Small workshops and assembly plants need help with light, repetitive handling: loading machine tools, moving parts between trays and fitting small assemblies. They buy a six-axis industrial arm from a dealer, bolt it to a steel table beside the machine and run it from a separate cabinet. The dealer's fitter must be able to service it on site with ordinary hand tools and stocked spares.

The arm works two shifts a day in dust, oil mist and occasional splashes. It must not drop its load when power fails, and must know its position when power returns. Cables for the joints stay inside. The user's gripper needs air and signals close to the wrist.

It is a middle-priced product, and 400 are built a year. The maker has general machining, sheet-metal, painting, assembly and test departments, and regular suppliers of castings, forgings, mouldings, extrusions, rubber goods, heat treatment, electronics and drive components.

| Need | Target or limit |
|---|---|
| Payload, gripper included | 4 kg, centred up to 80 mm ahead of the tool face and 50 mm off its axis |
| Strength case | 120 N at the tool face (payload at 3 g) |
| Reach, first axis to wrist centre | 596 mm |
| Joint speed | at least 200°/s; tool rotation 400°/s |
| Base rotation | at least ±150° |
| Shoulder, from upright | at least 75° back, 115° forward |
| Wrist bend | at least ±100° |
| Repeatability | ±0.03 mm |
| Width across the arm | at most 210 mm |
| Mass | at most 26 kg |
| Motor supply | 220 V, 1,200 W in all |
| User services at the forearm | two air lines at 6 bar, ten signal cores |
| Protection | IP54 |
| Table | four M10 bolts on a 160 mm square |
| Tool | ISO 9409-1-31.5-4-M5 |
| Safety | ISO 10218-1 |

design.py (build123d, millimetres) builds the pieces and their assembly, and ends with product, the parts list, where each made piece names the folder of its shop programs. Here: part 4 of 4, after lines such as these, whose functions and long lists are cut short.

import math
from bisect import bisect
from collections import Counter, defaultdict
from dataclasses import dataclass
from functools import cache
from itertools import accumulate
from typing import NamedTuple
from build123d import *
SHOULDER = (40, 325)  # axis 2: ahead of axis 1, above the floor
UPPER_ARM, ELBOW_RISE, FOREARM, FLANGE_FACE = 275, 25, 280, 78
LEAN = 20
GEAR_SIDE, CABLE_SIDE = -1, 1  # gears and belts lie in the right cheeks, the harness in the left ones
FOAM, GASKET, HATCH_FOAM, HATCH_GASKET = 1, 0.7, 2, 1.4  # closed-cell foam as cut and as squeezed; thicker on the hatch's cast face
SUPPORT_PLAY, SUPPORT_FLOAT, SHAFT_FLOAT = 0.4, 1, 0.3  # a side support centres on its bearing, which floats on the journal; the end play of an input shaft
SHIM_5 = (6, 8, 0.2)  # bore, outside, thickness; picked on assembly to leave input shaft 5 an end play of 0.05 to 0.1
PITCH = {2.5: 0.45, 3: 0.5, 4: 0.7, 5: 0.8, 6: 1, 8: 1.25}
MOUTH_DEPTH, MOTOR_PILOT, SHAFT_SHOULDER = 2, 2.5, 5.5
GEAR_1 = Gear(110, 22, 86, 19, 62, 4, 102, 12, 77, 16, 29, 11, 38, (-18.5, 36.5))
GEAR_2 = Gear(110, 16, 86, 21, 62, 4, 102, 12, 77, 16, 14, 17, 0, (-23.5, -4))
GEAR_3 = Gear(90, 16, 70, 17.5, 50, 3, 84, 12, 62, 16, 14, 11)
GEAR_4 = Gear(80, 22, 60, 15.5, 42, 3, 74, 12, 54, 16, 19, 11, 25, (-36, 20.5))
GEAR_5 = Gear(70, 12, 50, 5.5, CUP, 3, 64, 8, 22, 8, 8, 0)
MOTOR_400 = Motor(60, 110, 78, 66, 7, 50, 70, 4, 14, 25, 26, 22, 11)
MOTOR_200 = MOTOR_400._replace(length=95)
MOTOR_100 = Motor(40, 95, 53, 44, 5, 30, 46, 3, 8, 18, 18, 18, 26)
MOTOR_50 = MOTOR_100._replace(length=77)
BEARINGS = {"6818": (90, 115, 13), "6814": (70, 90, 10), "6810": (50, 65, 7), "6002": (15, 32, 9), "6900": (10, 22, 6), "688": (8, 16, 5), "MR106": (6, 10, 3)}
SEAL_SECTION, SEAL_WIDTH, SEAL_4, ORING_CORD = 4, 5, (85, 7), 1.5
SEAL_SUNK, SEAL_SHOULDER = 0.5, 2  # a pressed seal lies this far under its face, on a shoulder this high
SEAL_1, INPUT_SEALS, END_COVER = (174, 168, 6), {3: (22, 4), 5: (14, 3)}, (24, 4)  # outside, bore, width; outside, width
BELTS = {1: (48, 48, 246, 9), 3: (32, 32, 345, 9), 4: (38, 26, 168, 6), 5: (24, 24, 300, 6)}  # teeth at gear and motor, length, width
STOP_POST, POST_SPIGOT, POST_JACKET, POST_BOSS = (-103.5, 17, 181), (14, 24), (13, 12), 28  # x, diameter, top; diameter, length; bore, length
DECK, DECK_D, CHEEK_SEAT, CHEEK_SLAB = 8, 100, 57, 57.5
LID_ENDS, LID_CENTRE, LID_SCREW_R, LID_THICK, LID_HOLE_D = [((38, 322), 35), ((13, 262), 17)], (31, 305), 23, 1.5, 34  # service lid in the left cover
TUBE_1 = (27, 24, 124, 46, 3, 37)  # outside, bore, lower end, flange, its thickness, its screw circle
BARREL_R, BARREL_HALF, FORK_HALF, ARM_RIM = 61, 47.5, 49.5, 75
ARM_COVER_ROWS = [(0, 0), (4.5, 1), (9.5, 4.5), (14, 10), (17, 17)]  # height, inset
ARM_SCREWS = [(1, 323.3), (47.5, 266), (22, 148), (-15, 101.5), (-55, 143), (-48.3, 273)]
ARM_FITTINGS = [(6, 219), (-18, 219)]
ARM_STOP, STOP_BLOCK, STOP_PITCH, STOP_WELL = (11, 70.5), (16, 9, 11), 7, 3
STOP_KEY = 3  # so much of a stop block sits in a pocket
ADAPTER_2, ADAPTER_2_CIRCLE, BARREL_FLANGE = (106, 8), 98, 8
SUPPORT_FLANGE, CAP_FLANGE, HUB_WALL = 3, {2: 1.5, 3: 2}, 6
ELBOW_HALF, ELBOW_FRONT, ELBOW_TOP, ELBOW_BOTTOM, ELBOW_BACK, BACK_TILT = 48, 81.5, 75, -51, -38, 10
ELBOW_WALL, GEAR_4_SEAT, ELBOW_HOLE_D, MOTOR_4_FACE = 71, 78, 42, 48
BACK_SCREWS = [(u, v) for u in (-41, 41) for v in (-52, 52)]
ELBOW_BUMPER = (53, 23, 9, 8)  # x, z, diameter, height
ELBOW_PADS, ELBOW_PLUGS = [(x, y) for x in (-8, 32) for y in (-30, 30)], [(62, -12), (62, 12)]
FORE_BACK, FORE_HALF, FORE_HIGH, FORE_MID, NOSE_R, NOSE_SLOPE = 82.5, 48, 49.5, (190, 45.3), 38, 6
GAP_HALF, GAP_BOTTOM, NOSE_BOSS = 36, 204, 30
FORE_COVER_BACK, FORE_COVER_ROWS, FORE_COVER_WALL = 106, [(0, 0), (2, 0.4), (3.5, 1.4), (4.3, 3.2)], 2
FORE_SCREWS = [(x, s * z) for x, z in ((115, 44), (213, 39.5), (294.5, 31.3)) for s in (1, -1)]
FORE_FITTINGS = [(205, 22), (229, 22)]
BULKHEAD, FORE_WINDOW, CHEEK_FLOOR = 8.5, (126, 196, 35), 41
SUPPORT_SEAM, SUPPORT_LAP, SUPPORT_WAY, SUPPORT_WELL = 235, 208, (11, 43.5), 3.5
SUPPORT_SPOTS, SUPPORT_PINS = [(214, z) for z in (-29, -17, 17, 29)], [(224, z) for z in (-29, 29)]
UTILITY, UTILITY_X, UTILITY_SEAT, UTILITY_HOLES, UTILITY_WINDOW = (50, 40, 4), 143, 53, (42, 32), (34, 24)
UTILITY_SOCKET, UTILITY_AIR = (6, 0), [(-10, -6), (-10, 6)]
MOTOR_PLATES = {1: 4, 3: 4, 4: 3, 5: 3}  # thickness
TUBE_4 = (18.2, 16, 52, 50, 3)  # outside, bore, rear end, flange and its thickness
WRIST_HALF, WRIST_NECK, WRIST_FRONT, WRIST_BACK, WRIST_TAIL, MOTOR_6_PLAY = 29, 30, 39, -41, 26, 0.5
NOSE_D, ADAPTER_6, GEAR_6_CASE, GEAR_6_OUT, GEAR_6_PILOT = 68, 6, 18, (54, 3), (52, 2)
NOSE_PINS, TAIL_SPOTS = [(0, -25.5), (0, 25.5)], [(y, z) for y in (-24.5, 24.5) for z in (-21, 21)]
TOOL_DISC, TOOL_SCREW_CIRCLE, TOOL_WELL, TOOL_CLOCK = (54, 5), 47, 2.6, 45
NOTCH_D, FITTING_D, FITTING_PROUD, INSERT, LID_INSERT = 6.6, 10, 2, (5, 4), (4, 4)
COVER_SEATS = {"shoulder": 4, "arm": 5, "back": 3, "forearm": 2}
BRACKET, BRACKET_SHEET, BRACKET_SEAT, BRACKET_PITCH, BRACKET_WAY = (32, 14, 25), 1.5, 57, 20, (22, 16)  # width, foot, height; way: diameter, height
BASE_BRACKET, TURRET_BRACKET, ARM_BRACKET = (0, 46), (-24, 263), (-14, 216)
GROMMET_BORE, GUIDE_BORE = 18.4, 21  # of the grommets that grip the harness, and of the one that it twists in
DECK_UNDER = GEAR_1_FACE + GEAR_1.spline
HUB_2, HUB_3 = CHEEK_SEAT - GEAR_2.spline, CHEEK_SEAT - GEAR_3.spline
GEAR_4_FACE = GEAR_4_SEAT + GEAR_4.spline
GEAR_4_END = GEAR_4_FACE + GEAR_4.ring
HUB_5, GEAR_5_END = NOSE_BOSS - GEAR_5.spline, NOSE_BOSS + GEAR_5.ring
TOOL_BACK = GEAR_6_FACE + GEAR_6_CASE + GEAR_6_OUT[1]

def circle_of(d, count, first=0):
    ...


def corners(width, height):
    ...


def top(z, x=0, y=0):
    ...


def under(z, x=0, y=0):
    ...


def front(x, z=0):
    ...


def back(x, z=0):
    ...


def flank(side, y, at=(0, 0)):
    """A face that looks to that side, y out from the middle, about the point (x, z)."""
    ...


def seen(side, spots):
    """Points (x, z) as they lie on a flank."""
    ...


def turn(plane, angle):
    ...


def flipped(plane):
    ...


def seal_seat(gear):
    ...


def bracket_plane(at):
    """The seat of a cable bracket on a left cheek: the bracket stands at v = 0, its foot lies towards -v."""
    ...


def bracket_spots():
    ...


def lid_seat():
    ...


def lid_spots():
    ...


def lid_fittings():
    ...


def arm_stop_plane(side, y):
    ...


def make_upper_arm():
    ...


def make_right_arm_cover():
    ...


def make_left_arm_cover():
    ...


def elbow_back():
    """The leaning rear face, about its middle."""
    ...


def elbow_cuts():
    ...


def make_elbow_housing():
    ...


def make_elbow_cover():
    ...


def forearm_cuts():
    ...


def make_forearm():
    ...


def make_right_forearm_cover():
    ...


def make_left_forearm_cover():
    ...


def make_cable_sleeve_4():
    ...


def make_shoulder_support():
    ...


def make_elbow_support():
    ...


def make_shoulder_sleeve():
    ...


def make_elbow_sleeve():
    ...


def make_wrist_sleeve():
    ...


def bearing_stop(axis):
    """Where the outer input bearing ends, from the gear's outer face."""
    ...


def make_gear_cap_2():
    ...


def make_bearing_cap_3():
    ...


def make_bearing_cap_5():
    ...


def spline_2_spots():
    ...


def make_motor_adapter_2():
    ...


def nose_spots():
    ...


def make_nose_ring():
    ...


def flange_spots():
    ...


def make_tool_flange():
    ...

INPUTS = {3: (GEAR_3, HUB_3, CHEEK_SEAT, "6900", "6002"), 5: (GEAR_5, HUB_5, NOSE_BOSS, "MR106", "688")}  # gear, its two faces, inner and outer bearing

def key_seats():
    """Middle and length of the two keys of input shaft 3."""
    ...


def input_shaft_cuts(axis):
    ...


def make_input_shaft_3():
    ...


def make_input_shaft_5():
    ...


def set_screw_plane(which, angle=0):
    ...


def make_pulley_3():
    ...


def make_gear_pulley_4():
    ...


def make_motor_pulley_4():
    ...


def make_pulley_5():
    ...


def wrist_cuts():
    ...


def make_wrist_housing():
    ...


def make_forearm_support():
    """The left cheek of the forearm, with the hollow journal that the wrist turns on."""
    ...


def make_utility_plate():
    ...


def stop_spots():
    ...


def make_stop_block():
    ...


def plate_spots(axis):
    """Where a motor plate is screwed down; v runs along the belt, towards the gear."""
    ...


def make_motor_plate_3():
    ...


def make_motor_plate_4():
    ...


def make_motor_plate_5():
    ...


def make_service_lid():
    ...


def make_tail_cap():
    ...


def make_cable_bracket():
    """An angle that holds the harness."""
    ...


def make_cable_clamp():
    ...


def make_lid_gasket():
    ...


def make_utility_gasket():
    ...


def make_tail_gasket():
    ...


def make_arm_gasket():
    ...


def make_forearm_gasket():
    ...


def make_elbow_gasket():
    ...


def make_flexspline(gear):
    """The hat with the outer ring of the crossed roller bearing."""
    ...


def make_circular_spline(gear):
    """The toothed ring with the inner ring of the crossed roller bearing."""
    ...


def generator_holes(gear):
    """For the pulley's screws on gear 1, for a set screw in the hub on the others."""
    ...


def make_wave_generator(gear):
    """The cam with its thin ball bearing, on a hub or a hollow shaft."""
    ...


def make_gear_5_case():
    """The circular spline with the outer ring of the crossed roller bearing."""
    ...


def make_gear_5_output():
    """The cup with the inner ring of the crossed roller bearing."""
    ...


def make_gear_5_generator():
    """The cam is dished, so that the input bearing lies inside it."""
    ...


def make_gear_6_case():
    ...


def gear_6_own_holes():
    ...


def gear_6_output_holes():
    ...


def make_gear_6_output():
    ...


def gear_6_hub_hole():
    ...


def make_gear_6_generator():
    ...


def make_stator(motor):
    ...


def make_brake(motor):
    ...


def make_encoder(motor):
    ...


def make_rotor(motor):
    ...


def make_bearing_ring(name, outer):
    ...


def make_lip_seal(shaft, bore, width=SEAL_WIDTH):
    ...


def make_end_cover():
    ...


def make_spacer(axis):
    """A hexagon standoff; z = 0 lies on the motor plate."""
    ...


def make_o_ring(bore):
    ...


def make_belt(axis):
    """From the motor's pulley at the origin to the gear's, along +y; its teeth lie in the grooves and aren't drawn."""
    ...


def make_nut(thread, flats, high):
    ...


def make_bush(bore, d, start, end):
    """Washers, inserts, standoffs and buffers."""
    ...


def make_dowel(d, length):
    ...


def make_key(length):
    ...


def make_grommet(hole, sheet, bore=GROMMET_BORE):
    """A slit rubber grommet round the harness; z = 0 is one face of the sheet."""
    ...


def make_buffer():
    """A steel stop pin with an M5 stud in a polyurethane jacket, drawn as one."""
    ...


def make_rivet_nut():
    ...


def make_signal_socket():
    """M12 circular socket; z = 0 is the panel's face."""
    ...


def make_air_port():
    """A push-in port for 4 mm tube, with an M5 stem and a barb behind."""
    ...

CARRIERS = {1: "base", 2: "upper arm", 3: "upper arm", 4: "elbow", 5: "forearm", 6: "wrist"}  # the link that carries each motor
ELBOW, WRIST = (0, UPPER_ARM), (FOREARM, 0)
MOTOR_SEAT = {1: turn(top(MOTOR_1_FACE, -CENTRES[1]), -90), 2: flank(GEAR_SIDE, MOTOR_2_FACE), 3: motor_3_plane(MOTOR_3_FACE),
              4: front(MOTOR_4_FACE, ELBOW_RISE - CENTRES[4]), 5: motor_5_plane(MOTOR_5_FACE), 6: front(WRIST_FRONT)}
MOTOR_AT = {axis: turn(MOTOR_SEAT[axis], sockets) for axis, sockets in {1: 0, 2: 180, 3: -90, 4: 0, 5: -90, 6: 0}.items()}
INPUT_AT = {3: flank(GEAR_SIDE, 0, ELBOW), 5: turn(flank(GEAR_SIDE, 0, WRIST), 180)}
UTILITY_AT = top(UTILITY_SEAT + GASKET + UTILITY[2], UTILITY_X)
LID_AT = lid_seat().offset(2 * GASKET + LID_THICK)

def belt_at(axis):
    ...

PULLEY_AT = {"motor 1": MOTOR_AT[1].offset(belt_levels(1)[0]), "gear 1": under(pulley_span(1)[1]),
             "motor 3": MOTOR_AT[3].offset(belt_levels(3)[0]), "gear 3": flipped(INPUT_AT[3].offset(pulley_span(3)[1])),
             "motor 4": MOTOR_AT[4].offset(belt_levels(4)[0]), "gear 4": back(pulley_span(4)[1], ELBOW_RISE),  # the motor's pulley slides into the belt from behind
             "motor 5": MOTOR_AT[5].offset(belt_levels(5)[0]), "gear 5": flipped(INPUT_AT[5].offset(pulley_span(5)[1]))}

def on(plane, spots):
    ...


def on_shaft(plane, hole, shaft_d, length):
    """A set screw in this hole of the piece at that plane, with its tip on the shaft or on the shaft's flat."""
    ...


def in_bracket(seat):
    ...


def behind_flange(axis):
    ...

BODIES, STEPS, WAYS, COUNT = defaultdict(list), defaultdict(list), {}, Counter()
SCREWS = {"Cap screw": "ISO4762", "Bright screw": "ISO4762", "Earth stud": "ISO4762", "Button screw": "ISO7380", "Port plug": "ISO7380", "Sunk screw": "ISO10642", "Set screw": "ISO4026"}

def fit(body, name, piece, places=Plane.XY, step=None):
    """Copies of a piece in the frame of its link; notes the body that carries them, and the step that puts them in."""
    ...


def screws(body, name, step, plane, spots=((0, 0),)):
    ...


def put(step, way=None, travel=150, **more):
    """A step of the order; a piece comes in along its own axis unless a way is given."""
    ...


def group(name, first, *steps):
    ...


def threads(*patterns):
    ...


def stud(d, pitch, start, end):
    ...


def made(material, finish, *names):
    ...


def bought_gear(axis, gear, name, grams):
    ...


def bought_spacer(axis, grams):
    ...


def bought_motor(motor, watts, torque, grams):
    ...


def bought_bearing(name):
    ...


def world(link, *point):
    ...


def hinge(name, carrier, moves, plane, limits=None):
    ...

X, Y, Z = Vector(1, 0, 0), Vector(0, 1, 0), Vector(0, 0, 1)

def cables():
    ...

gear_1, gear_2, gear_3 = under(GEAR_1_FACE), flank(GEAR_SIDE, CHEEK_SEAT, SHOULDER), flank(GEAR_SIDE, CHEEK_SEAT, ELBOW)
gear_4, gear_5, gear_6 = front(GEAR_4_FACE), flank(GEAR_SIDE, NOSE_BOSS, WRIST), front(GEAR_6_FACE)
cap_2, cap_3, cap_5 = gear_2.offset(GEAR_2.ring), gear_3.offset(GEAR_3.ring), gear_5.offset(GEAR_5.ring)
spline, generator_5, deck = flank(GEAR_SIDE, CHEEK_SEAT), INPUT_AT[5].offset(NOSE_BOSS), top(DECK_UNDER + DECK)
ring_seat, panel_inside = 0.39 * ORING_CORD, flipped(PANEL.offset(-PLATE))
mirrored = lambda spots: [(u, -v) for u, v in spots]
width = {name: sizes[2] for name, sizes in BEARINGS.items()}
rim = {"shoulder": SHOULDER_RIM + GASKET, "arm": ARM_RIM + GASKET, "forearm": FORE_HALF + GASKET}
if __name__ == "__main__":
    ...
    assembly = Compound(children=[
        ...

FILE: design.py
        *fit("turret", "Lid gasket", make_lid_gasket(), lid_seat().offset(GASKET)),  # Lid gasket
        *fit("turret", "Service lid", make_service_lid(), LID_AT.offset(-LID_THICK)),  # Service lid
        *fit("turret", "Rivet nut", make_rivet_nut(), on(LID_AT, lid_fittings())),  # Rivet nut
        *screws("turret", "Button screw M3x6", "lid screws", LID_AT, lid_spots()),  # Button screw M3x6
        # ---- axis 2: motor in the barrel, in line with its gear
        *fit("turret", "Flexspline 2", make_flexspline(GEAR_2), gear_2, "gear 2"),  # Flexspline 2
        *fit("upper arm", "Circular spline 2", make_circular_spline(GEAR_2), spline, "gear 2"),  # Circular spline 2
        *fit("rotor 2", "Wave generator 2", make_wave_generator(GEAR_2), turn(spline, 180), "gear 2"),  # Wave generator 2
        *fit("turret", "Lip seal 2", make_lip_seal(GEAR_2.spline_d, seal_seat(GEAR_2)), gear_2.offset(-SEAL_WIDTH - SEAL_SUNK)),  # Lip seal 2
        *fit("turret", "O-ring 92", make_o_ring(GEAR_2.mouth + 2), cap_2.offset(-ring_seat)),  # O-ring 92
        *fit("turret", "Gear cap 2", make_gear_cap_2(), cap_2),  # Gear cap 2
        *fit("turret", "End cover", make_end_cover(), cap_2.offset(1.2 - MOUTH_DEPTH)),  # End cover
        *screws("turret", "Cap screw M4x25", "gear 2 outer screws", cap_2.offset(CAP_FLANGE[2]), GEAR_2.outer_spots),  # Cap screw M4x25
        *fit("upper arm", "Motor adapter 2", make_motor_adapter_2(), MOTOR_SEAT[2]),  # Motor adapter 2
        *screws("upper arm", "Cap screw M4x16", "adapter screws", flank(GEAR_SIDE, HUB_2), circle_of(ADAPTER_2_CIRCLE, 12, 15)),  # Cap screw M4x16
        *screws("upper arm", "Cap screw M4x16", "gear 2 inner screws", flipped(MOTOR_SEAT[2]), spline_2_spots()),  # Cap screw M4x16
        *fit("upper arm", "Stator 400 W", make_stator(MOTOR_400), MOTOR_AT[2], "motor 2"),  # Stator 400 W
        *fit("rotor 2", "Rotor 400 W", make_rotor(MOTOR_400), MOTOR_AT[2], "motor 2"),  # Rotor 400 W
        *fit("upper arm", "Brake 400 W", make_brake(MOTOR_400), MOTOR_AT[2], "motor 2"),  # Brake 400 W
        *fit("upper arm", "Encoder 400 W", make_encoder(MOTOR_400), MOTOR_AT[2], "motor 2"),  # Encoder 400 W
        *screws("upper arm", "Cap screw M4x14", "motor 2 screws", behind_flange(2), MOTOR_400.spots),  # Cap screw M4x14
        *fit("rotor 2", "End washer", make_bush(4.3, 20, 0, 1.5), MOTOR_AT[2].offset(MOTOR_400.shaft)),  # End washer
        *screws("rotor 2", "Cap screw M4x10", "motor 2 end screw", MOTOR_AT[2].offset(MOTOR_400.shaft + 1.5)),  # Cap screw M4x10
        *fit("upper arm", "Bearing 6818 outer", make_bearing_ring("6818", True), flank(CABLE_SIDE, BARREL_HALF - width["6818"]), "bearing 6818"),  # Bearing 6818 outer
        *fit("turret", "Bearing 6818 inner", make_bearing_ring("6818", False), flank(CABLE_SIDE, BARREL_HALF - width["6818"], SHOULDER), "bearing 6818"),  # Bearing 6818 inner
        *fit("turret", "Shoulder support", make_shoulder_support(), flank(CABLE_SIDE, 0, SHOULDER)),  # Shoulder support
        *screws("turret", "Button screw M4x10", "shoulder support screws", flank(CABLE_SIDE, CHEEK_SEAT + SUPPORT_FLANGE, SHOULDER), GEAR_2.outer_spots),  # Button screw M4x10
        *fit("turret", "Shoulder sleeve", make_shoulder_sleeve(), flank(CABLE_SIDE, 0, SHOULDER)),  # Shoulder sleeve
        # ---- upper arm
        *fit("upper arm", "Upper arm", make_upper_arm()),  # Upper arm
        *fit("upper arm", "Stop block", make_stop_block(), arm_stop_plane(GEAR_SIDE, BARREL_HALF - STOP_KEY), "right stop"),  # Stop block
        *fit("upper arm", "Stop block", make_stop_block(), arm_stop_plane(CABLE_SIDE, BARREL_HALF - STOP_KEY), "left stop"),  # Stop block
        *screws("upper arm", "Cap screw M3x14", "right stop screws", arm_stop_plane(GEAR_SIDE, BARREL_HALF - STOP_KEY + STOP_BLOCK[2] - STOP_WELL), stop_spots()),  # Cap screw M3x14
        *screws("upper arm", "Cap screw M3x14", "left stop screws", arm_stop_plane(CABLE_SIDE, BARREL_HALF - STOP_KEY + STOP_BLOCK[2] - STOP_WELL), stop_spots()),  # Cap screw M3x14
        *fit("upper arm", "Cable bracket", make_cable_bracket(), bracket_plane(ARM_BRACKET), "arm bracket"),  # Cable bracket
        *screws("upper arm", "Cap screw M3x5", "arm bracket screws", bracket_plane(ARM_BRACKET).offset(BRACKET_SHEET), bracket_spots()),  # Cap screw M3x5
        *fit("upper arm", "Grommet 22", make_grommet(BRACKET_WAY[0], BRACKET_SHEET), in_bracket(bracket_plane(ARM_BRACKET)), "arm grommet"),  # Grommet 22
        *fit("upper arm", "Arm gasket", make_arm_gasket(), flank(GEAR_SIDE, ARM_RIM), "right arm gasket"),  # Arm gasket
        *fit("upper arm", "Arm gasket", make_arm_gasket(), flank(GEAR_SIDE, -ARM_RIM - FOAM), "left arm gasket"),  # Arm gasket
        *fit("upper arm", "Right arm cover", make_right_arm_cover(), [Pos(0, -GASKET)]),  # Right arm cover
        *fit("upper arm", "Left arm cover", make_left_arm_cover(), [Pos(0, GASKET)]),  # Left arm cover
        *screws("upper arm", "Cap screw M3x10", "right arm screws", flank(GEAR_SIDE, rim["arm"] + COVER_SEATS["arm"]), ARM_SCREWS),  # Cap screw M3x10
        *screws("upper arm", "Cap screw M3x10", "left arm screws", flank(CABLE_SIDE, rim["arm"] + COVER_SEATS["arm"]), seen(CABLE_SIDE, ARM_SCREWS)),  # Cap screw M3x10
        *fit("upper arm", "Insert M4", make_bush(4, INSERT[0], -INSERT[1], 0), on(flank(GEAR_SIDE, rim["arm"] + ARM_COVER_ROWS[-1][0] + FITTING_PROUD), ARM_FITTINGS), "right arm inserts"),  # Insert M4
        *fit("upper arm", "Insert M4", make_bush(4, INSERT[0], -INSERT[1], 0), on(flank(CABLE_SIDE, rim["arm"] + ARM_COVER_ROWS[-1][0] + FITTING_PROUD), seen(CABLE_SIDE, ARM_FITTINGS)), "left arm inserts"),  # Insert M4
        # ---- axis 3: motor across the upper arm, belt up the right cheek
        *fit("upper arm", "Flexspline 3", make_flexspline(GEAR_3), gear_3, "gear 3"),  # Flexspline 3
        *fit("elbow", "Circular spline 3", make_circular_spline(GEAR_3), spline, "gear 3"),  # Circular spline 3
        *fit("input 3", "Wave generator 3", make_wave_generator(GEAR_3), gear_3),  # Wave generator 3
        *screws("input 3", "Set screw M3x4", "generator 3 set screw", on_shaft(gear_3, generator_holes(GEAR_3).mouth, GEAR_3.bore - 0.02, 4)),  # Set screw M3x4
        *fit("upper arm", "Lip seal 3", make_lip_seal(GEAR_3.spline_d, seal_seat(GEAR_3)), gear_3.offset(-SEAL_WIDTH - SEAL_SUNK)),  # Lip seal 3
        *fit("elbow", "O-ring 53", make_o_ring(GEAR_3.sleeve_d + 3), flank(GEAR_SIDE, HUB_3 + ring_seat)),  # O-ring 53
        *screws("elbow", "Cap screw M3x14", "gear 3 inner screws", elbow_cuts()["seat of the screws of gear 3"].floor, GEAR_3.inner_spots),  # Cap screw M3x14
        *fit("upper arm", "O-ring 76", make_o_ring(GEAR_3.mouth + 2), cap_3.offset(-ring_seat)),  # O-ring 76
        *fit("upper arm", "Bearing cap 3", make_bearing_cap_3(), cap_3),  # Bearing cap 3
        *fit("upper arm", "Input seal 3", make_lip_seal(GEAR_3.bore, *INPUT_SEALS[3]), cap_3.offset(CAP_FLANGE[3] - INPUT_SEALS[3][1])),  # Input seal 3
        *screws("upper arm", "Cap screw M3x25", "gear 3 outer screws", cap_3.offset(CAP_FLANGE[3]), GEAR_3.outer_spots),  # Cap screw M3x25
        *fit("input 3", "Input shaft 3", make_input_shaft_3(), INPUT_AT[3]),  # Input shaft 3
        *fit("input 3", "Key", make_key(key_seats()[0][1]), [INPUT_AT[3].location * input_shaft_cuts(3)["key seat 1"].floor.location], "generator key"),  # Key
        *fit("input 3", "Key", make_key(key_seats()[1][1]), [INPUT_AT[3].location * input_shaft_cuts(3)["key seat 2"].floor.location], "pulley key"),  # Key
        *fit("upper arm", "Bearing 6002 outer", make_bearing_ring("6002", True), cap_3.offset(bearing_stop(3) - width["6002"]), "bearing 6002"),  # Bearing 6002 outer
        *fit("input 3", "Bearing 6002 inner", make_bearing_ring("6002", False), cap_3.offset(bearing_stop(3) - width["6002"]), "bearing 6002"),  # Bearing 6002 inner
        *fit("elbow", "Bearing 6900 outer", make_bearing_ring("6900", True), flank(GEAR_SIDE, HUB_3 - width["6900"]), "bearing 6900"),  # Bearing 6900 outer
        *fit("input 3", "Bearing 6900 inner", make_bearing_ring("6900", False), INPUT_AT[3].offset(HUB_3 - width["6900"]), "bearing 6900"),  # Bearing 6900 inner
        *fit("input 3", "Pulley 3", make_pulley_3(), PULLEY_AT["gear 3"], "gear pulley 3"),  # Pulley 3
        *screws("input 3", "Set screw M3x6", "gear 3 set screw", on_shaft(PULLEY_AT["gear 3"], set_screw_plane("axis 3"), GEAR_3.bore - 0.02, 6)),  # Set screw M3x6
        *fit("upper arm", "Stator 200 W", make_stator(MOTOR_200), MOTOR_AT[3], "motor 3"),  # Stator 200 W
        *fit("rotor 3", "Rotor 200 W", make_rotor(MOTOR_200), MOTOR_AT[3], "motor 3"),  # Rotor 200 W
        *fit("upper arm", "Brake 200 W", make_brake(MOTOR_200), MOTOR_AT[3], "motor 3"),  # Brake 200 W
        *fit("upper arm", "Encoder 200 W", make_encoder(MOTOR_200), MOTOR_AT[3], "motor 3"),  # Encoder 200 W
        *fit("upper arm", "Motor plate 3", make_motor_plate_3(), MOTOR_SEAT[3]),  # Motor plate 3
        *screws("upper arm", "Cap screw M4x12", "motor 3 screws", behind_flange(3), MOTOR_200.spots),  # Cap screw M4x12
        *fit("rotor 3", "Pulley 3", make_pulley_3(), PULLEY_AT["motor 3"], "motor pulley 3"),  # Pulley 3
        *screws("rotor 3", "Set screw M3x6", "motor 3 set screw", on_shaft(PULLEY_AT["motor 3"], set_screw_plane("axis 3"), MOTOR_200.shaft_d, 6)),  # Set screw M3x6
        *screws("upper arm", "Cap screw M4x10", "motor plate 3 screws", MOTOR_SEAT[3].offset(MOTOR_PLATES[3]), plate_spots(3)),  # Cap screw M4x10
        *fit("upper arm", "Belt 3", make_belt(3), belt_at(3)),  # Belt 3
        *fit("elbow", "Bearing 6814 outer", make_bearing_ring("6814", True), flank(CABLE_SIDE, ELBOW_HALF - width["6814"]), "bearing 6814"),  # Bearing 6814 outer
        *fit("upper arm", "Bearing 6814 inner", make_bearing_ring("6814", False), flank(CABLE_SIDE, ELBOW_HALF - width["6814"], ELBOW), "bearing 6814"),  # Bearing 6814 inner
        *fit("upper arm", "Elbow support", make_elbow_support(), flank(CABLE_SIDE, 0, ELBOW)),  # Elbow support
        *fit("upper arm", "Elbow sleeve", make_elbow_sleeve(), flank(CABLE_SIDE, 0, ELBOW)),  # Elbow sleeve
        *screws("upper arm", "Cap screw M3x10", "elbow support screws", flank(CABLE_SIDE, CHEEK_SEAT + SUPPORT_FLANGE, ELBOW), GEAR_3.outer_spots),  # Cap screw M3x10
        # ---- elbow housing
        *fit("elbow", "Elbow housing", make_elbow_housing()),  # Elbow housing
        *fit("elbow", "Buffer", make_buffer(), flank(GEAR_SIDE, ELBOW_HALF, ELBOW_BUMPER), "right buffer"),  # Buffer
        *fit("elbow", "Buffer", make_buffer(), flank(CABLE_SIDE, ELBOW_HALF, ELBOW_BUMPER), "left buffer"),  # Buffer
        *screws("elbow", "Port plug M5x6", "port plugs", top(ELBOW_TOP), ELBOW_PLUGS),  # Port plug M5x6
        *fit("elbow", "Elbow gasket", make_elbow_gasket(), elbow_back()),  # Elbow gasket
        *fit("elbow", "Elbow cover", make_elbow_cover(), elbow_back().offset(GASKET)),  # Elbow cover
        *screws("elbow", "Cap screw M3x8", "elbow cover screws", elbow_back().offset(GASKET + COVER_SEATS["back"]), BACK_SCREWS),  # Cap screw M3x8
        # ---- axis 4: motor under the hollow gear, reducing belt
        *fit("forearm", "Flexspline 4", make_flexspline(GEAR_4), gear_4, "gear 4"),  # Flexspline 4
        *fit("elbow", "Circular spline 4", make_circular_spline(GEAR_4), front(GEAR_4_FACE, ELBOW_RISE), "gear 4"),  # Circular spline 4
        *fit("input 4", "Wave generator 4", make_wave_generator(GEAR_4), front(GEAR_4_FACE, ELBOW_RISE), "gear 4"),  # Wave generator 4
        *screws("forearm", "Cap screw M3x30", "gear 4 outer screws", flipped(gear_4), mirrored(GEAR_4.outer_spots)),  # Cap screw M3x30
        *screws("elbow", "Cap screw M3x14", "gear 4 inner screws", back(ELBOW_WALL, ELBOW_RISE), GEAR_4.inner_spots),  # Cap screw M3x14
        *fit("forearm", "Lip seal 4", make_lip_seal(GEAR_4.spline_d, *SEAL_4), back(FORE_BACK + SEAL_4[1] + SEAL_SUNK)),  # Lip seal 4
        *fit("forearm", "Cable sleeve 4", make_cable_sleeve_4(), front(GEAR_4_END)),  # Cable sleeve 4
        *fit("forearm", "Cable clamp", make_cable_clamp(), front(GEAR_4_END + TUBE_4[4])),  # Cable clamp
        *fit("input 4", "Gear pulley 4", make_gear_pulley_4(), PULLEY_AT["gear 4"]),  # Gear pulley 4
        *screws("input 4", "Set screw M3x4", "gear 4 set screw", on_shaft(PULLEY_AT["gear 4"], set_screw_plane("gear 4"), GEAR_4.shaft_d, 4)),  # Set screw M3x4
        *screws("input 4", "Set screw M3x4", "gear 4 second set screw", on_shaft(PULLEY_AT["gear 4"], set_screw_plane("gear 4", 90), GEAR_4.shaft_d, 4)),  # Set screw M3x4
        *fit("elbow", "Stator 100 W", make_stator(MOTOR_100), MOTOR_AT[4], "motor 4"),  # Stator 100 W
        *fit("rotor 4", "Rotor 100 W", make_rotor(MOTOR_100), MOTOR_AT[4], "motor 4"),  # Rotor 100 W
        *fit("elbow", "Brake 100 W", make_brake(MOTOR_100), MOTOR_AT[4], "motor 4"),  # Brake 100 W
        *fit("elbow", "Encoder 100 W", make_encoder(MOTOR_100), MOTOR_AT[4], "motor 4"),  # Encoder 100 W
        *fit("elbow", "Motor plate 4", make_motor_plate_4(), MOTOR_SEAT[4]),  # Motor plate 4
        *screws("elbow", "Cap screw M3x8", "motor 4 screws", behind_flange(4), MOTOR_100.spots),  # Cap screw M3x8
        *fit("rotor 4", "Motor pulley 4", make_motor_pulley_4(), PULLEY_AT["motor 4"]),  # Motor pulley 4
        *screws("rotor 4", "Set screw M3x6", "motor 4 set screw", on_shaft(PULLEY_AT["motor 4"], set_screw_plane("motor 4"), MOTOR_100.shaft_d, 6)),  # Set screw M3x6
        *fit("elbow", "Spacer 4", make_spacer(4), on(MOTOR_SEAT[4].offset(MOTOR_PLATES[4]), plate_spots(4))),  # Spacer 4
        *screws("elbow", "Cap screw M3x10", "motor plate 4 screws", flipped(MOTOR_SEAT[4]), plate_spots(4)),  # Cap screw M3x10
        *fit("elbow", "Belt 4", make_belt(4), belt_at(4)),  # Belt 4
        # ---- forearm
        *fit("forearm", "Forearm", make_forearm()),  # Forearm
        *fit("forearm", "Forearm support", make_forearm_support()),  # Forearm support
        *fit("forearm", "Dowel", make_dowel(3, 8), on(flank(CABLE_SIDE, CHEEK_FLOOR - 5), seen(CABLE_SIDE, SUPPORT_PINS)), "support dowels"),  # Dowel
        *screws("forearm", "Cap screw M4x12", "forearm support screws", flank(CABLE_SIDE, FORE_HALF - SUPPORT_WELL), seen(CABLE_SIDE, SUPPORT_SPOTS)),  # Cap screw M4x12
        *fit("forearm", "Wrist sleeve", make_wrist_sleeve(), flank(CABLE_SIDE, 0, WRIST)),  # Wrist sleeve
        *fit("forearm", "Utility gasket", make_utility_gasket(), top(UTILITY_SEAT, UTILITY_X)),  # Utility gasket
        *fit("forearm", "Utility plate", make_utility_plate(), UTILITY_AT.offset(-UTILITY[2])),  # Utility plate
        *screws("forearm", "Cap screw M3x8", "utility plate screws", UTILITY_AT, corners(*UTILITY_HOLES)),  # Cap screw M3x8
        *fit("forearm", "Signal socket", make_signal_socket(), on(UTILITY_AT, [UTILITY_SOCKET]), "forearm socket"),  # Signal socket
        *fit("forearm", "Socket nut", make_nut(12, 18, 6), on(under(UTILITY_SEAT + GASKET, UTILITY_X), [UTILITY_SOCKET]), "forearm socket nut"),  # Socket nut
        *fit("forearm", "Air port", make_air_port(), on(UTILITY_AT, UTILITY_AIR), "forearm air ports"),  # Air port

        *fit("forearm", "Forearm gasket", make_forearm_gasket(), flank(GEAR_SIDE, FORE_HALF), "right forearm gasket"),  # Forearm gasket
        *fit("forearm", "Forearm gasket", make_forearm_gasket(), flank(GEAR_SIDE, -FORE_HALF - FOAM), "left forearm gasket"),  # Forearm gasket
        *fit("forearm", "Right forearm cover", make_right_forearm_cover(), [Pos(0, -GASKET)]),  # Right forearm cover
        *fit("forearm", "Left forearm cover", make_left_forearm_cover(), [Pos(0, GASKET)]),  # Left forearm cover
        *screws("forearm", "Cap screw M3x8", "right forearm screws", flank(GEAR_SIDE, rim["forearm"] + COVER_SEATS["forearm"]), FORE_SCREWS[:4]),  # Cap screw M3x8
        *screws("forearm", "Cap screw M3x6", "right forearm screws", flank(GEAR_SIDE, rim["forearm"] + COVER_SEATS["forearm"]), FORE_SCREWS[4:]),  # Cap screw M3x6
        *screws("forearm", "Cap screw M3x8", "left forearm screws", flank(CABLE_SIDE, rim["forearm"] + COVER_SEATS["forearm"]), seen(CABLE_SIDE, FORE_SCREWS)),  # Cap screw M3x8
        *fit("forearm", "Insert M4", make_bush(4, INSERT[0], -INSERT[1], 0), on(flank(GEAR_SIDE, rim["forearm"] + FORE_COVER_ROWS[-1][0] + FITTING_PROUD), FORE_FITTINGS), "right forearm inserts"),  # Insert M4
        *fit("forearm", "Insert M4", make_bush(4, INSERT[0], -INSERT[1], 0), on(flank(CABLE_SIDE, rim["forearm"] + FORE_COVER_ROWS[-1][0] + FITTING_PROUD), seen(CABLE_SIDE, FORE_FITTINGS)), "left forearm inserts"),  # Insert M4
        # ---- axis 5: motor across the forearm, belt along the right cheek
        *fit("forearm", "Circular spline 5", make_gear_5_case(), gear_5, "gear 5"),  # Circular spline 5
        *fit("wrist", "Flexspline 5", make_gear_5_output(), flank(GEAR_SIDE, NOSE_BOSS), "gear 5"),  # Flexspline 5
        *fit("input 5", "Wave generator 5", make_gear_5_generator(), generator_5),  # Wave generator 5
        *screws("input 5", "Set screw M3x10", "generator 5 set screw", on_shaft(generator_5, generator_holes(GEAR_5).mouth, GEAR_5.bore, 10)),  # Set screw M3x10
        *screws("forearm", "Sunk screw M3x12", "gear 5 outer screws", flank(GEAR_SIDE, FORE_HALF, WRIST), forearm_cuts()["gear 5 screws"].spots),  # Sunk screw M3x12
        *screws("wrist", "Sunk screw M3x8", "gear 5 inner screws", wrist_cuts()["gear 5 screws"].mouth, GEAR_5.inner_spots),  # Sunk screw M3x8
        *fit("forearm", "Bearing cap 5", make_bearing_cap_5(), cap_5),  # Bearing cap 5
        *fit("forearm", "Input seal 5", make_lip_seal(GEAR_5.bore, *INPUT_SEALS[5]), cap_5.offset(-INPUT_SEALS[5][1])),  # Input seal 5
        *fit("input 5", "Input shaft 5", make_input_shaft_5(), INPUT_AT[5]),  # Input shaft 5
        *fit("input 5", "Shim ring", make_bush(*SHIM_5[:2], -SHIM_5[2], 0), INPUT_AT[5].offset(HUB_5 + SHAFT_FLOAT)),  # Shim ring
        *fit("forearm", "Bearing 688 outer", make_bearing_ring("688", True), cap_5.offset(bearing_stop(5) - width["688"]), "bearing 688"),  # Bearing 688 outer
        *fit("input 5", "Bearing 688 inner", make_bearing_ring("688", False), cap_5.offset(bearing_stop(5) - width["688"]), "bearing 688"),  # Bearing 688 inner
        *fit("wrist", "Bearing MR106 outer", make_bearing_ring("MR106", True), flank(GEAR_SIDE, HUB_5 - width["MR106"]), "bearing MR106"),  # Bearing MR106 outer
        *fit("input 5", "Bearing MR106 inner", make_bearing_ring("MR106", False), INPUT_AT[5].offset(HUB_5 - width["MR106"]), "bearing MR106"),  # Bearing MR106 inner
        *fit("input 5", "Pulley 5", make_pulley_5(), PULLEY_AT["gear 5"], "gear pulley 5"),  # Pulley 5
        *screws("input 5", "Set screw M3x6", "gear 5 set screw", on_shaft(PULLEY_AT["gear 5"], set_screw_plane("axis 5"), GEAR_5.bore, 6)),  # Set screw M3x6
        *fit("forearm", "Stator 50 W", make_stator(MOTOR_50), MOTOR_AT[5], "motor 5"),  # Stator 50 W
        *fit("rotor 5", "Rotor 50 W", make_rotor(MOTOR_50), MOTOR_AT[5], "motor 5"),  # Rotor 50 W
        *fit("forearm", "Brake 50 W", make_brake(MOTOR_50), MOTOR_AT[5], "motor 5"),  # Brake 50 W
        *fit("forearm", "Encoder 50 W", make_encoder(MOTOR_50), MOTOR_AT[5], "motor 5"),  # Encoder 50 W
        *fit("forearm", "Motor plate 5", make_motor_plate_5(), MOTOR_SEAT[5]),  # Motor plate 5
        *screws("forearm", "Cap screw M3x8", "motor 5 screws", behind_flange(5), MOTOR_50.spots),  # Cap screw M3x8
        *fit("rotor 5", "Pulley 5", make_pulley_5(), PULLEY_AT["motor 5"], "motor pulley 5"),  # Pulley 5
        *screws("rotor 5", "Set screw M3x6", "motor 5 set screw", on_shaft(PULLEY_AT["motor 5"], set_screw_plane("axis 5"), MOTOR_50.shaft_d, 6)),  # Set screw M3x6
        *screws("forearm", "Cap screw M3x10", "motor plate 5 screws", MOTOR_SEAT[5].offset(MOTOR_PLATES[5]), plate_spots(5)),  # Cap screw M3x10
        *fit("forearm", "Belt 5", make_belt(5), belt_at(5)),  # Belt 5
        *fit("wrist", "Bearing 6810 outer", make_bearing_ring("6810", True), flank(CABLE_SIDE, WRIST_HALF - width["6810"]), "bearing 6810"),  # Bearing 6810 outer
        *fit("forearm", "Bearing 6810 inner", make_bearing_ring("6810", False), flank(CABLE_SIDE, WRIST_HALF - width["6810"], WRIST), "bearing 6810"),  # Bearing 6810 inner
        # ---- wrist and axis 6: motor in line with its gear
        *fit("wrist", "Wrist housing", make_wrist_housing()),  # Wrist housing
        *fit("wrist", "Tail gasket", make_tail_gasket(), back(WRIST_BACK)),  # Tail gasket
        *fit("wrist", "Tail cap", make_tail_cap(), back(WRIST_BACK - GASKET)),  # Tail cap
        *screws("wrist", "Button screw M3x6", "tail cap screws", back(WRIST_BACK - GASKET - LID_THICK), TAIL_SPOTS),  # Button screw M3x6
        *fit("wrist", "Dowel", make_dowel(3, 8), on(front(WRIST_FRONT - 5), NOSE_PINS), "nose dowels"),  # Dowel
        *fit("wrist", "Nose ring", make_nose_ring(), MOTOR_SEAT[6]),  # Nose ring
        *fit("wrist", "Stator 50 W", make_stator(MOTOR_50), MOTOR_AT[6], "motor 6"),  # Stator 50 W
        *fit("rotor 6", "Rotor 50 W", make_rotor(MOTOR_50), MOTOR_AT[6], "motor 6"),  # Rotor 50 W
        *fit("wrist", "Brake 50 W", make_brake(MOTOR_50), MOTOR_AT[6], "motor 6"),  # Brake 50 W
        *fit("wrist", "Encoder 50 W", make_encoder(MOTOR_50), MOTOR_AT[6], "motor 6"),  # Encoder 50 W
        *screws("wrist", "Cap screw M3x10", "motor 6 screws", behind_flange(6), MOTOR_50.spots),  # Cap screw M3x10
        *fit("rotor 6", "Wave generator 6", make_gear_6_generator(), gear_6),  # Wave generator 6
        *screws("rotor 6", "Set screw M3x4", "generator 6 set screw", on_shaft(gear_6, gear_6_hub_hole().mouth, MOTOR_50.shaft_d, 4)),  # Set screw M3x4
        *fit("wrist", "Circular spline 6", make_gear_6_case(), gear_6, "gear 6"),  # Circular spline 6
        *fit("flange", "Flexspline 6", make_gear_6_output(), gear_6, "gear 6"),  # Flexspline 6
        *screws("wrist", "Cap screw M3x30", "gear 6 screws", gear_6.offset(GEAR_6_CASE), nose_spots()),  # Cap screw M3x30
        *screws("wrist", "Bright screw M2.5x6", "gear 6 own screws", gear_6.offset(GEAR_6_CASE), gear_6_own_holes().spots),  # Bright screw M2.5x6
        *fit("flange", "Tool flange", make_tool_flange(), front(TOOL_BACK)),  # Tool flange
        *screws("flange", "Bright screw M2.5x6", "tool flange screws", front(TOOL_BACK + TOOL_DISC[1] - TOOL_WELL), flange_spots()),  # Bright screw M2.5x6
    ])

    def motor_group(axis, pulley, way, *more):
        return group(f"motor {axis}", f"motor {axis}", put(f"Motor plate {axis}", way), put(f"motor {axis} screws"), put(pulley, way), put(f"motor {axis} set screw"), *more)

    def covered(side, link, way):
        name = f"{side.title()} {link} cover"
        return [group(name, name, put(f"{side} {link} inserts")), put(f"{side} {link} gasket", way), put(f"@{name}", way), put(f"{side} {link} screws")]

    def wound(axis):  # an endless belt is looped over its pulleys while the motor plate is still loose
        return {"put": STEPS[f"Belt {axis}"], "in_place": "wound"}

    def pressed(step, host):
        return [[name, f"{host}-1", "press"] for name in STEPS[step]]

    def clamped(link, way):
        return put(f"{link} bracket"), put(f"{link} bracket screws"), put(f"{link} grommet", way)

    def earthed(link):
        return put(f"{link} lock washer"), put(f"{link} earth lug"), put(f"{link} earth stud")

    GEAR_6_UNIT = {"bought": "strain wave reducer size 17 ratio 50, short cup type with sealed output bearing, 11 N m rated, 23 N m peak", "material": "alloy steel 42CrMo4", "finish": "steel"}
    RUBBER = {"material": "rubber NBR", "finish": "black rubber"}
    RATIOS = {1: 81, 2: 100, 3: 81, 4: -50, 5: -80, 6: -50}  # of the wave generator, on the link that carries its motor
    RATINGS = {1: (62, 137, 310), 2: (67, 157, 240), 3: (33, 74, 310), 4: (15, 34, 250), 5: (7.8, 23, 295), 6: (5.4, 18, 500)}  # rated and peak N m of gear or motor, whichever gives less; degrees a second
    AXES = {1: top(DECK_UNDER), 2: flank(CABLE_SIDE, 0, SHOULDER), 3: flank(CABLE_SIDE, 0, ELBOW), 4: front(GEAR_4_FACE, ELBOW_RISE), 5: flank(CABLE_SIDE, 0, WRIST), 6: front(TOOL_BACK)}
    RANGES = {1: (-170, 170), 2: (-84 + LEAN, 130 + LEAN), 3: (-188 - LEAN, 50 - LEAN), 4: (-170, 170), 5: (-117, 117), 6: (-360, 360)}
    LINKS = ("base", "turret", "upper arm", "elbow", "forearm", "wrist", "flange")
    BELT_PULLEYS = {1: ("Motor pulley 1-1", "Gear pulley 1-1"), 3: ("Pulley 3-2", "Pulley 3-1"), 4: ("Motor pulley 4-1", "Gear pulley 4-1"), 5: ("Pulley 5-2", "Pulley 5-1")}
    along = lambda plane: flipped(plane) if plane.z_dir.Y < -0.5 else plane

    product = {
        "name": "Six-axis industrial arm, 4 kg",
        "yearly": 400,
        "pieces": {
            **made("aluminium A356", "black paint", "Base"),
            **made("aluminium A356", "white paint", "Turret", "Upper arm", "Elbow housing", "Forearm"),
            **made("aluminium 6061-T6", "black paint", "Top ring"),
            **made("aluminium 6061-T6", "white paint", "Wrist housing", "Forearm support", "Nose ring", "Utility plate"),
            **made("aluminium 6061-T6", "aluminium", "Shoulder support", "Elbow support", "Gear cap 2", "Bearing cap 3", "Bearing cap 5", "Motor adapter 2",
                   "Gear pulley 1", "Motor pulley 1", "Pulley 3", "Gear pulley 4", "Motor pulley 4", "Pulley 5"),
            **made("steel C45", "steel", "Input shaft 3", "Input shaft 5"),
            **made("steel C45", "blackened steel", "Stop post", "Hollow shaft 1"),
            **made("stainless steel 303", "stainless steel", "Tool flange", "Stop block"),
            **made("acetal (POM)", "white plastic", "Shoulder sleeve", "Elbow sleeve", "Cable sleeve 4", "Wrist sleeve"),
            **made("ABS", "white plastic", "Right shoulder cover", "Left shoulder cover", "Right arm cover", "Left arm cover", "Elbow cover", "Right forearm cover", "Left forearm cover"),
            **made("mild steel S235", "zinc steel", "Motor plate 1", "Motor plate 3", "Motor plate 4", "Motor plate 5"),
            **made("steel DC01", "zinc steel", "Cable bracket"),
            **made("aluminium 5052-H32", "black paint", "Bottom plate", "Connector panel"),
            **made("aluminium 5052-H32", "white paint", "Hatch lid", "Service lid", "Tail cap"),
            **made("foam", "white rubber", "Shoulder gasket", "Ledge gasket", "Lid gasket", "Hatch gasket", "Arm gasket", "Elbow gasket", "Forearm gasket", "Utility gasket", "Tail gasket"),
            **made("foam", "black rubber", "Panel gasket", "Bottom gasket"),
            **made("rubber NBR", "black rubber", "Cable clamp"),
            **made("FR4", "green", "Battery board"),
            # O-rings keep the grease in gears 2 and 3; the other faces of the gears and the lap of the forearm's support take flange sealant, which isn't drawn
            **bought_gear(1, GEAR_1, "strain wave reducer size 25 ratio 80, light hat type with hollow input shaft on two sealed bearings", 1600),
            **bought_gear(2, GEAR_2, "strain wave reducer size 25 ratio 100, hat type", 1310),
            **bought_gear(3, GEAR_3, "strain wave reducer size 20 ratio 80, hat type", 810),
            **bought_gear(4, GEAR_4, "strain wave reducer size 17 ratio 50, light hat type with hollow input shaft on two sealed bearings", 750),
            **bought_gear(5, GEAR_5, "strain wave reducer size 17 ratio 80, short cup type with sealed output bearing, 15 N m rated, 29 N m peak", 350),
            "Circular spline 6": GEAR_6_UNIT | {"grams": 230, "threads": threads(gear_6_own_holes())},
            "Flexspline 6": GEAR_6_UNIT | {"grams": 150, "threads": threads(gear_6_output_holes())},
            "Wave generator 6": GEAR_6_UNIT | {"grams": 55, "threads": threads(gear_6_hub_hole())},
            **bought_motor(MOTOR_400, 400, 1.27, 1450), **bought_motor(MOTOR_200, 200, 0.64, 1150), **bought_motor(MOTOR_100, 100, 0.32, 600), **bought_motor(MOTOR_50, 50, 0.16, 470),
            **{ring: unit for name in BEARINGS for ring, unit in bought_bearing(name).items()},
            **{f"Belt {axis}": RUBBER | {"bought": f"toothed belt {length}-3GT-{wide}", "material": "rubber"} for axis, (_, _, length, wide) in BELTS.items()},
            **{f"Lip seal {axis}": RUBBER | {"bought": f"rotary lip seal NBR {size}"} for axis, size in ((2, "86 x 94 x 5, made to size"), (3, "70 x 78 x 5"), (4, "60 x 85 x 7"))},
            "Lip seal 1": RUBBER | {"bought": "axial lip seal NBR 168 x 174 x 6, made to size"}, "End cover": RUBBER | {"bought": "sealing end cover NBR 24 x 4"},
            **{f"Input seal {axis}": RUBBER | {"bought": f"rotary lip seal NBR {INPUTS[axis][0].bore} x {d} x {wide}"} for axis, (d, wide) in INPUT_SEALS.items()},
            "Post jacket": {"bought": "polyurethane sleeve 90 Shore A, 13 x 17 x 12", "material": "TPU", "finish": "black rubber"},
            **bought_spacer(1, 10), **bought_spacer(4, 4),
            **{f"Grommet {hole}": RUBBER | {"bought": f"slit cable grommet for a {hole} mm hole, bore {bore}"} for hole, bore in ((TUBE_1[1], GUIDE_BORE), (BRACKET_WAY[0], GROMMET_BORE))},
            **{f"O-ring {bore}": {"bought": f"ORING {bore}x{ORING_CORD}"} for bore in (53, 76, 92)},
            # Those on plastic covers take 0.2 N m. All but the earth studs have thread locker.
            **{name: {"bought": f"{SCREWS[kind]} M{size}"} | {"Bright screw": {"finish": "nickel"}, "Port plug": {"finish": "white paint"}}.get(kind, {})
               for name in COUNT for kind, _, size in [name.rpartition(" M")] if kind in SCREWS},
            "Nut M4": {"bought": "ISO4032 M4"}, "Socket nut": {"bought": "ISO4035 M12x1"}, "Port nut": {"bought": "ISO4035 M5"}, "Standoff": {"bought": "STANDOFF M3x8"},
            "Insert M4": {"bought": "INSERT M4x4"}, "Insert M3": {"bought": "INSERT M3x4"}, "Dowel": {"bought": "ISO2338 3x8"},
            "Key": {"bought": "parallel key DIN 6885 A 5 x 5 x 10", "material": "steel C45", "finish": "steel"},
            "End washer": {"bought": "wide washer 4.3 x 20 x 1.5", "material": "mild steel S235", "finish": "zinc steel"},
            "Shim ring": {"bought": "shim washer {} x {} x {}".format(*SHIM_5), "material": "spring steel", "finish": "steel"},
            "Lock washer": {"bought": "toothed lock washer DIN 6798 A 4.3", "material": "spring steel", "finish": "zinc steel"},
            "Earth lug": {"bought": "flag terminal M4 for 2.5 mm2", "material": "copper", "finish": "nickel"},
            "Rivet nut": {"bought": "blind rivet nut M4, closed end", "material": "aluminium 5052-H32", "finish": "aluminium"},
            "Buffer": {"bought": "steel stop pin M5 in a polyurethane jacket 9 x 8", "finish": "dark grey paint", "grams": 4, "threads": stud(5, PITCH[5], 0, -ELBOW_BUMPER[3])},
            "Signal socket": {"bought": "M12 panel socket, 12 poles, 30 V 1.5 A", "finish": "nickel", "grams": 14, "threads": stud(12, 1, 0, -11)},
            "Air port": {"bought": "push-in bulkhead port M5 for 4 mm tube, 10 bar", "finish": "nickel", "grams": 4, "threads": stud(5, PITCH[5], 0, -6)},
            "Main plug": {"bought": "power and signal inlet, heavy-duty connector size 10B, 75 poles and earth, 250 V 10 A", "finish": "grey paint", "grams": 190},
        },
        "bodies": dict(BODIES),
        "joins": [
            *pressed("Standoff", "Connector panel"),  # clinched
            *pressed("support dowels", "Forearm"), *pressed("nose dowels", "Wrist housing"),
            *pressed("Stop post", "Base"), ["Post jacket-1", "Stop post-1", "glue"], *pressed("Cable clamp", "Forearm"),
            *pressed("Lip seal 1", "Top ring"), *pressed("End cover", "Gear cap 2"), *pressed("Input seal 3", "Bearing cap 3"), *pressed("Input seal 5", "Bearing cap 5"),
            *pressed("Lip seal 2", "Turret"), *pressed("Lip seal 3", "Upper arm"), *pressed("Lip seal 4", "Forearm"),
            ["Shoulder sleeve-1", "Shoulder support-1", "snap"], ["Elbow sleeve-1", "Elbow support-1", "snap"], ["Wrist sleeve-1", "Forearm support-1", "snap"],
            *[[name, "Turret-1", "glue"] for name in STEPS["Ledge gasket"]],
            # The knurled inserts are melted in
            *[join for side in ("right", "left") for link in ("shoulder", "arm", "forearm") for join in pressed(f"{side} {link} inserts", f"{side.title()} {link} cover")],
            *[[name, "Service lid-1", "crimp"] for name in STEPS["Rivet nut"]],
            *[[f"Bearing {bearing}-1", f"{host}-1", "press"] for bearing, host in (("6818 outer", "Upper arm"), ("6814 outer", "Elbow housing"), ("6810 outer", "Wrist housing"), ("6900 outer", "Elbow housing"),
                                                                                   ("MR106 outer", "Wrist housing"), ("6002 inner", "Input shaft 3"), ("688 inner", "Input shaft 5"))],
        ],
        "joints": [
            *[hinge(f"axis {axis}", LINKS[axis - 1], LINKS[axis], AXES[axis], RANGES[axis]) for axis in AXES],
            *[hinge(f"input {axis}", CARRIERS[axis], f"input {axis}", AXES[axis]) for axis in BELTS],
            *[hinge(f"rotor {axis}", CARRIERS[axis], f"rotor {axis}", along(MOTOR_AT[axis])) for axis in AXES],
        ],
        "couples": [
            *[{"follows": f"{'input' if axis in BELTS else 'rotor'} {axis}", "drive": f"axis {axis}", "ratio": ratio, "unit": True,
               "between": [f"Wave generator {axis}-1", f"{'Circular spline' if ratio == 81 else 'Flexspline'} {axis}-1"]} for axis, ratio in RATIOS.items()],
            *[{"follows": f"rotor {axis}", "drive": f"input {axis}", "between": pulleys, "belt": f"Belt {axis}-1"} for axis, pulleys in BELT_PULLEYS.items()],
        ],
        "drives": [{"joint": f"axis {axis}", "by": STEPS[f"motor {axis}"][:2], "rated": rated, "peak": peak, "speed": speed, "brake": True} for axis, (rated, peak, speed) in RATINGS.items()],
        "tools": [{"on": "Tool flange-1", "at": world("flange", FLANGE_FACE, 0, 0), "payload_kg": 4}],
        # The cabinet holds the six servo drives, each tripping on overload, and the stop circuit, and feeds the main plug:
        #   motor rail: 220 V three-phase from each drive; peak 8.4 A for motors 1 and 2, 4.8 A for 3, 3.3 A for 4, 2.1 A for 5 and 6
        #   brake rail: 24 V, 0.3 A a brake, one output each; the two-channel stop circuit cuts drive torque and this rail
        #   encoder rail: 5 V, 0.1 A an encoder, from each drive's feedback input; 3.6 V back-up from the battery board, joined in the main plug
        #   user rail: 24 V, 1.5 A, from the panel's socket to the forearm's; two air lines, 7 bar
        # The plug's poles, 60 of its 75: 18 phases and 6 brake pairs at one end; at the other, for each encoder, 5 V, 0 V, the data pair and the screen.
        # The leads are loose, finely stranded ETFE cores (600 V; 1.35 mm across for 0.5 mm2, 1.6 for 0.75, 1.1 for 0.25, 0.85 for 0.14) in thin greased braid, with no sheath:
        #   power lead of motors 1 to 3, 4.2 mm: U, V, W of 0.5 mm2, earth of 0.75 mm2, a brake pair of 0.14 mm2; of motors 4 to 6, 3.8 mm: the same with U, V, W of 0.25 mm2
        #   encoder lead, 3.2 mm: 5 V, 0 V, battery and a twisted data pair of 0.14 mm2 in a spiral screen; user lead, 4.2 mm: twelve cores of 0.14 mm2
        #   earth leads, 2.2 mm, 1.5 mm2: from the plug to the studs of panel, base and turret, and on from stud to stud to upper arm, elbow and forearm;
        #   the wrist is earthed by motor 6, through its bare seat and its earth core, 0.04 ohm from the plug
        # The contacts are crimped on the bench, and are pushed into the motors' keyed plugs after threading; the plugs aren't drawn
        "cables": cables(),
        "order": [
            {"put": STEPS["Base"]}, *earthed("base"),
            motor_group(1, "Motor pulley 1", Z, put("Grommet 24", -Z, 12)),
            group("drive 1", "Top ring", put("gear 1", Z), put("gear 1 outer screws"), put("Gear pulley 1"), put("gear pulley 1 screws"),
                  put("Spacer 1", -Z), put("@motor 1", -Z), wound(1), put("motor plate 1 screws")),
            {"put": ["@drive 1"], "path": [[0, 0, 7], [10, 0, 0], [0, 0, 200]]}, put("top ring screws"), put("Lip seal 1"), put("Stop post"), put("Post jacket"),
            put("Turret", Z, 300), put("gear 1 inner screws"), put("Hollow shaft 1", Z, 300), put("hollow shaft screws"),
            # The harness is threaded through axis 1 here, and clamped on both sides of it; its upper end waits outside the left cheek.
            *earthed("turret"), *clamped("base", -Z), *clamped("turret", Y), put("Hatch gasket"), put("Hatch lid"), put("hatch screws"),
            group("upper arm", "Upper arm", put("Motor adapter 2"), put("adapter screws"), put("bearing 6818"), put("Lip seal 3")),
            group("gear unit 2", "gear 2", put("O-ring 92"), put("Gear cap 2")),
            put("Lip seal 2"), put("@upper arm", Z, 200), put("@gear unit 2", -Y), put("gear 2 outer screws"), put("gear 2 inner screws"), put("motor 2", Y, 200), put("motor 2 screws"),
            put("End washer"), put("motor 2 end screw"), put("End cover"), put("Shoulder support"), put("shoulder support screws"), put("Shoulder sleeve"),
            put("right stop"), put("right stop screws"), put("left stop"), put("left stop screws"),
            group("forearm", "Forearm", put("Cable sleeve 4", -X), put("gear 4", -X), put("gear 4 outer screws"), put("Lip seal 4"),
                  put("Gear pulley 4", -X), put("gear 4 set screw"), put("gear 4 second set screw"), put("support dowels")),
            group("elbow", "Elbow housing", put("bearing 6900"), put("bearing 6814"), put("@forearm", X), put("gear 4 inner screws"), put("Spacer 4", -X), put("port plugs")),
            group("input 3", "Input shaft 3", put("generator key"), put("Wave generator 3", Y), put("generator 3 set screw"), put("bearing 6002")),
            group("gear unit 3", "gear 3", put("O-ring 53", Y), put("@input 3", -Y), put("O-ring 76"), put("Bearing cap 3"), put("Input seal 3")),
            put("@elbow", Z, 200), put("@gear unit 3", -Y), put("gear 3 outer screws"), put("gear 3 inner screws"), put("pulley key", travel=8), put("gear pulley 3", -Y), put("gear 3 set screw"),
            group("elbow support", "Elbow support", put("Elbow sleeve")), put("@elbow support", Y), put("elbow support screws"), put("right buffer"), put("left buffer"),
            motor_group(3, "motor pulley 3", -Y), put("@motor 3", -Y), wound(3), put("motor plate 3 screws"),
            motor_group(4, "Motor pulley 4", X), {"put": ["@motor 4"], "path": [[-8, 0, 0], [0, 3, 0], [-150, 0, 0]]}, wound(4), put("motor plate 4 screws"),
            group("input 5", "Input shaft 5", put("Wave generator 5", Y), put("generator 5 set screw"), put("bearing 688"), put("Shim ring", Y)),
            group("drive 6", "motor 6", put("Nose ring"), put("motor 6 screws"), put("Wave generator 6"), put("generator 6 set screw")),
            group("wrist", "Wrist housing", put("bearing MR106"), put("gear 5"), put("gear 5 inner screws"), put("@input 5", -Y), put("Bearing cap 5"), put("Input seal 5"), put("bearing 6810"), put("nose dowels"),
                  put("@drive 6", X), put("gear 6"), put("gear 6 own screws"), put("gear 6 screws"), put("Tool flange"), put("tool flange screws"), put("Tail gasket"), put("Tail cap"), put("tail cap screws")),
            put("@wrist", Y), put("gear 5 outer screws"),
            group("forearm support", "Forearm support", put("Wrist sleeve")), put("@forearm support", Y), put("forearm support screws"), put("gear pulley 5", -Y), put("gear 5 set screw", travel=20),
            motor_group(5, "motor pulley 5", -Y), put("@motor 5", -Y), wound(5), put("motor plate 5 screws"),
            # The harness is threaded on from the shoulder to the wrist here, and clamped link by link. It passes through belts 1 and 4, and is drawn back to change them.
            *earthed("upper arm"), *clamped("arm", Y), *earthed("elbow"), *earthed("forearm"), {"put": STEPS["Cable clamp"], "path": [[9, 0, 0], [0, 90, 0]]},
            group("utility plate", "Utility plate", put("forearm socket"), put("forearm socket nut"), put("forearm air ports")), put("Utility gasket"), put("@utility plate", Z), put("utility plate screws"),
            group("panel", "Connector panel", put("Standoff", -X), put("Main plug"), put("plug screws"), put("earth stud"), put("panel lock washer"), put("panel earth lug"), put("Nut M4"), put("panel socket"), put("panel socket nut"),
                  put("panel air ports"), put("Port nut"), put("Battery board"), put("board screws")),
            put("Panel gasket"), put("@panel", -X), put("panel screws"), put("Bottom gasket"), put("Bottom plate"), put("bottom plate screws"), put("Ledge gasket", travel=4),
            *[step for side, way in (("right", -Y), ("left", Y)) for link in ("shoulder", "arm", "forearm") for step in covered(side, link, way)],
            group("service lid", "Service lid", put("Rivet nut")), put("Lid gasket"), put("@service lid", Y), put("lid screws"),
            put("Elbow gasket"), put("Elbow cover"), put("elbow cover screws"),
        ],
        "show": [
            {"move": {"axis 1": 55, "axis 2": 55, "axis 3": -10, "axis 5": 45}, "seconds": 1.2},
            {"move": {"axis 2": 72, "axis 3": -15, "axis 5": 33, "axis 6": 90}, "seconds": 0.7},
            {"move": {"axis 1": -20, "axis 2": 20, "axis 3": -45, "axis 4": 120, "axis 5": -60, "axis 6": -180}, "seconds": 1.4},
            {"move": {"axis 1": -120, "axis 2": 72, "axis 3": -15, "axis 4": 0, "axis 5": 33, "axis 6": 180}, "seconds": 1.5},
            {"move": {f"axis {axis}": 0 for axis in AXES}, "seconds": 1.4},
        ],
        "stands": False,
        "mounted": ["Base-1"],
        "spec": {"grams": 21000, "volts": 220, "watts": 1200, "mates": [["Tool flange-1", "PCD 31.5"], ["Base-1", "holes 160"]],
                 "loads": [{"on": "Tool flange-1", "newtons": 120, "way": [0, 0, -1], "at": world("flange", FLANGE_FACE, 0, 0)},  # the payload at 3 g
                           {"on": "Stop post-1", "newtons": 1370, "way": [0, 1, 0], "at": [STOP_POST[0], 0, STOP_POST[2] - 4]}]},  # the peak torque of axis 1
    }
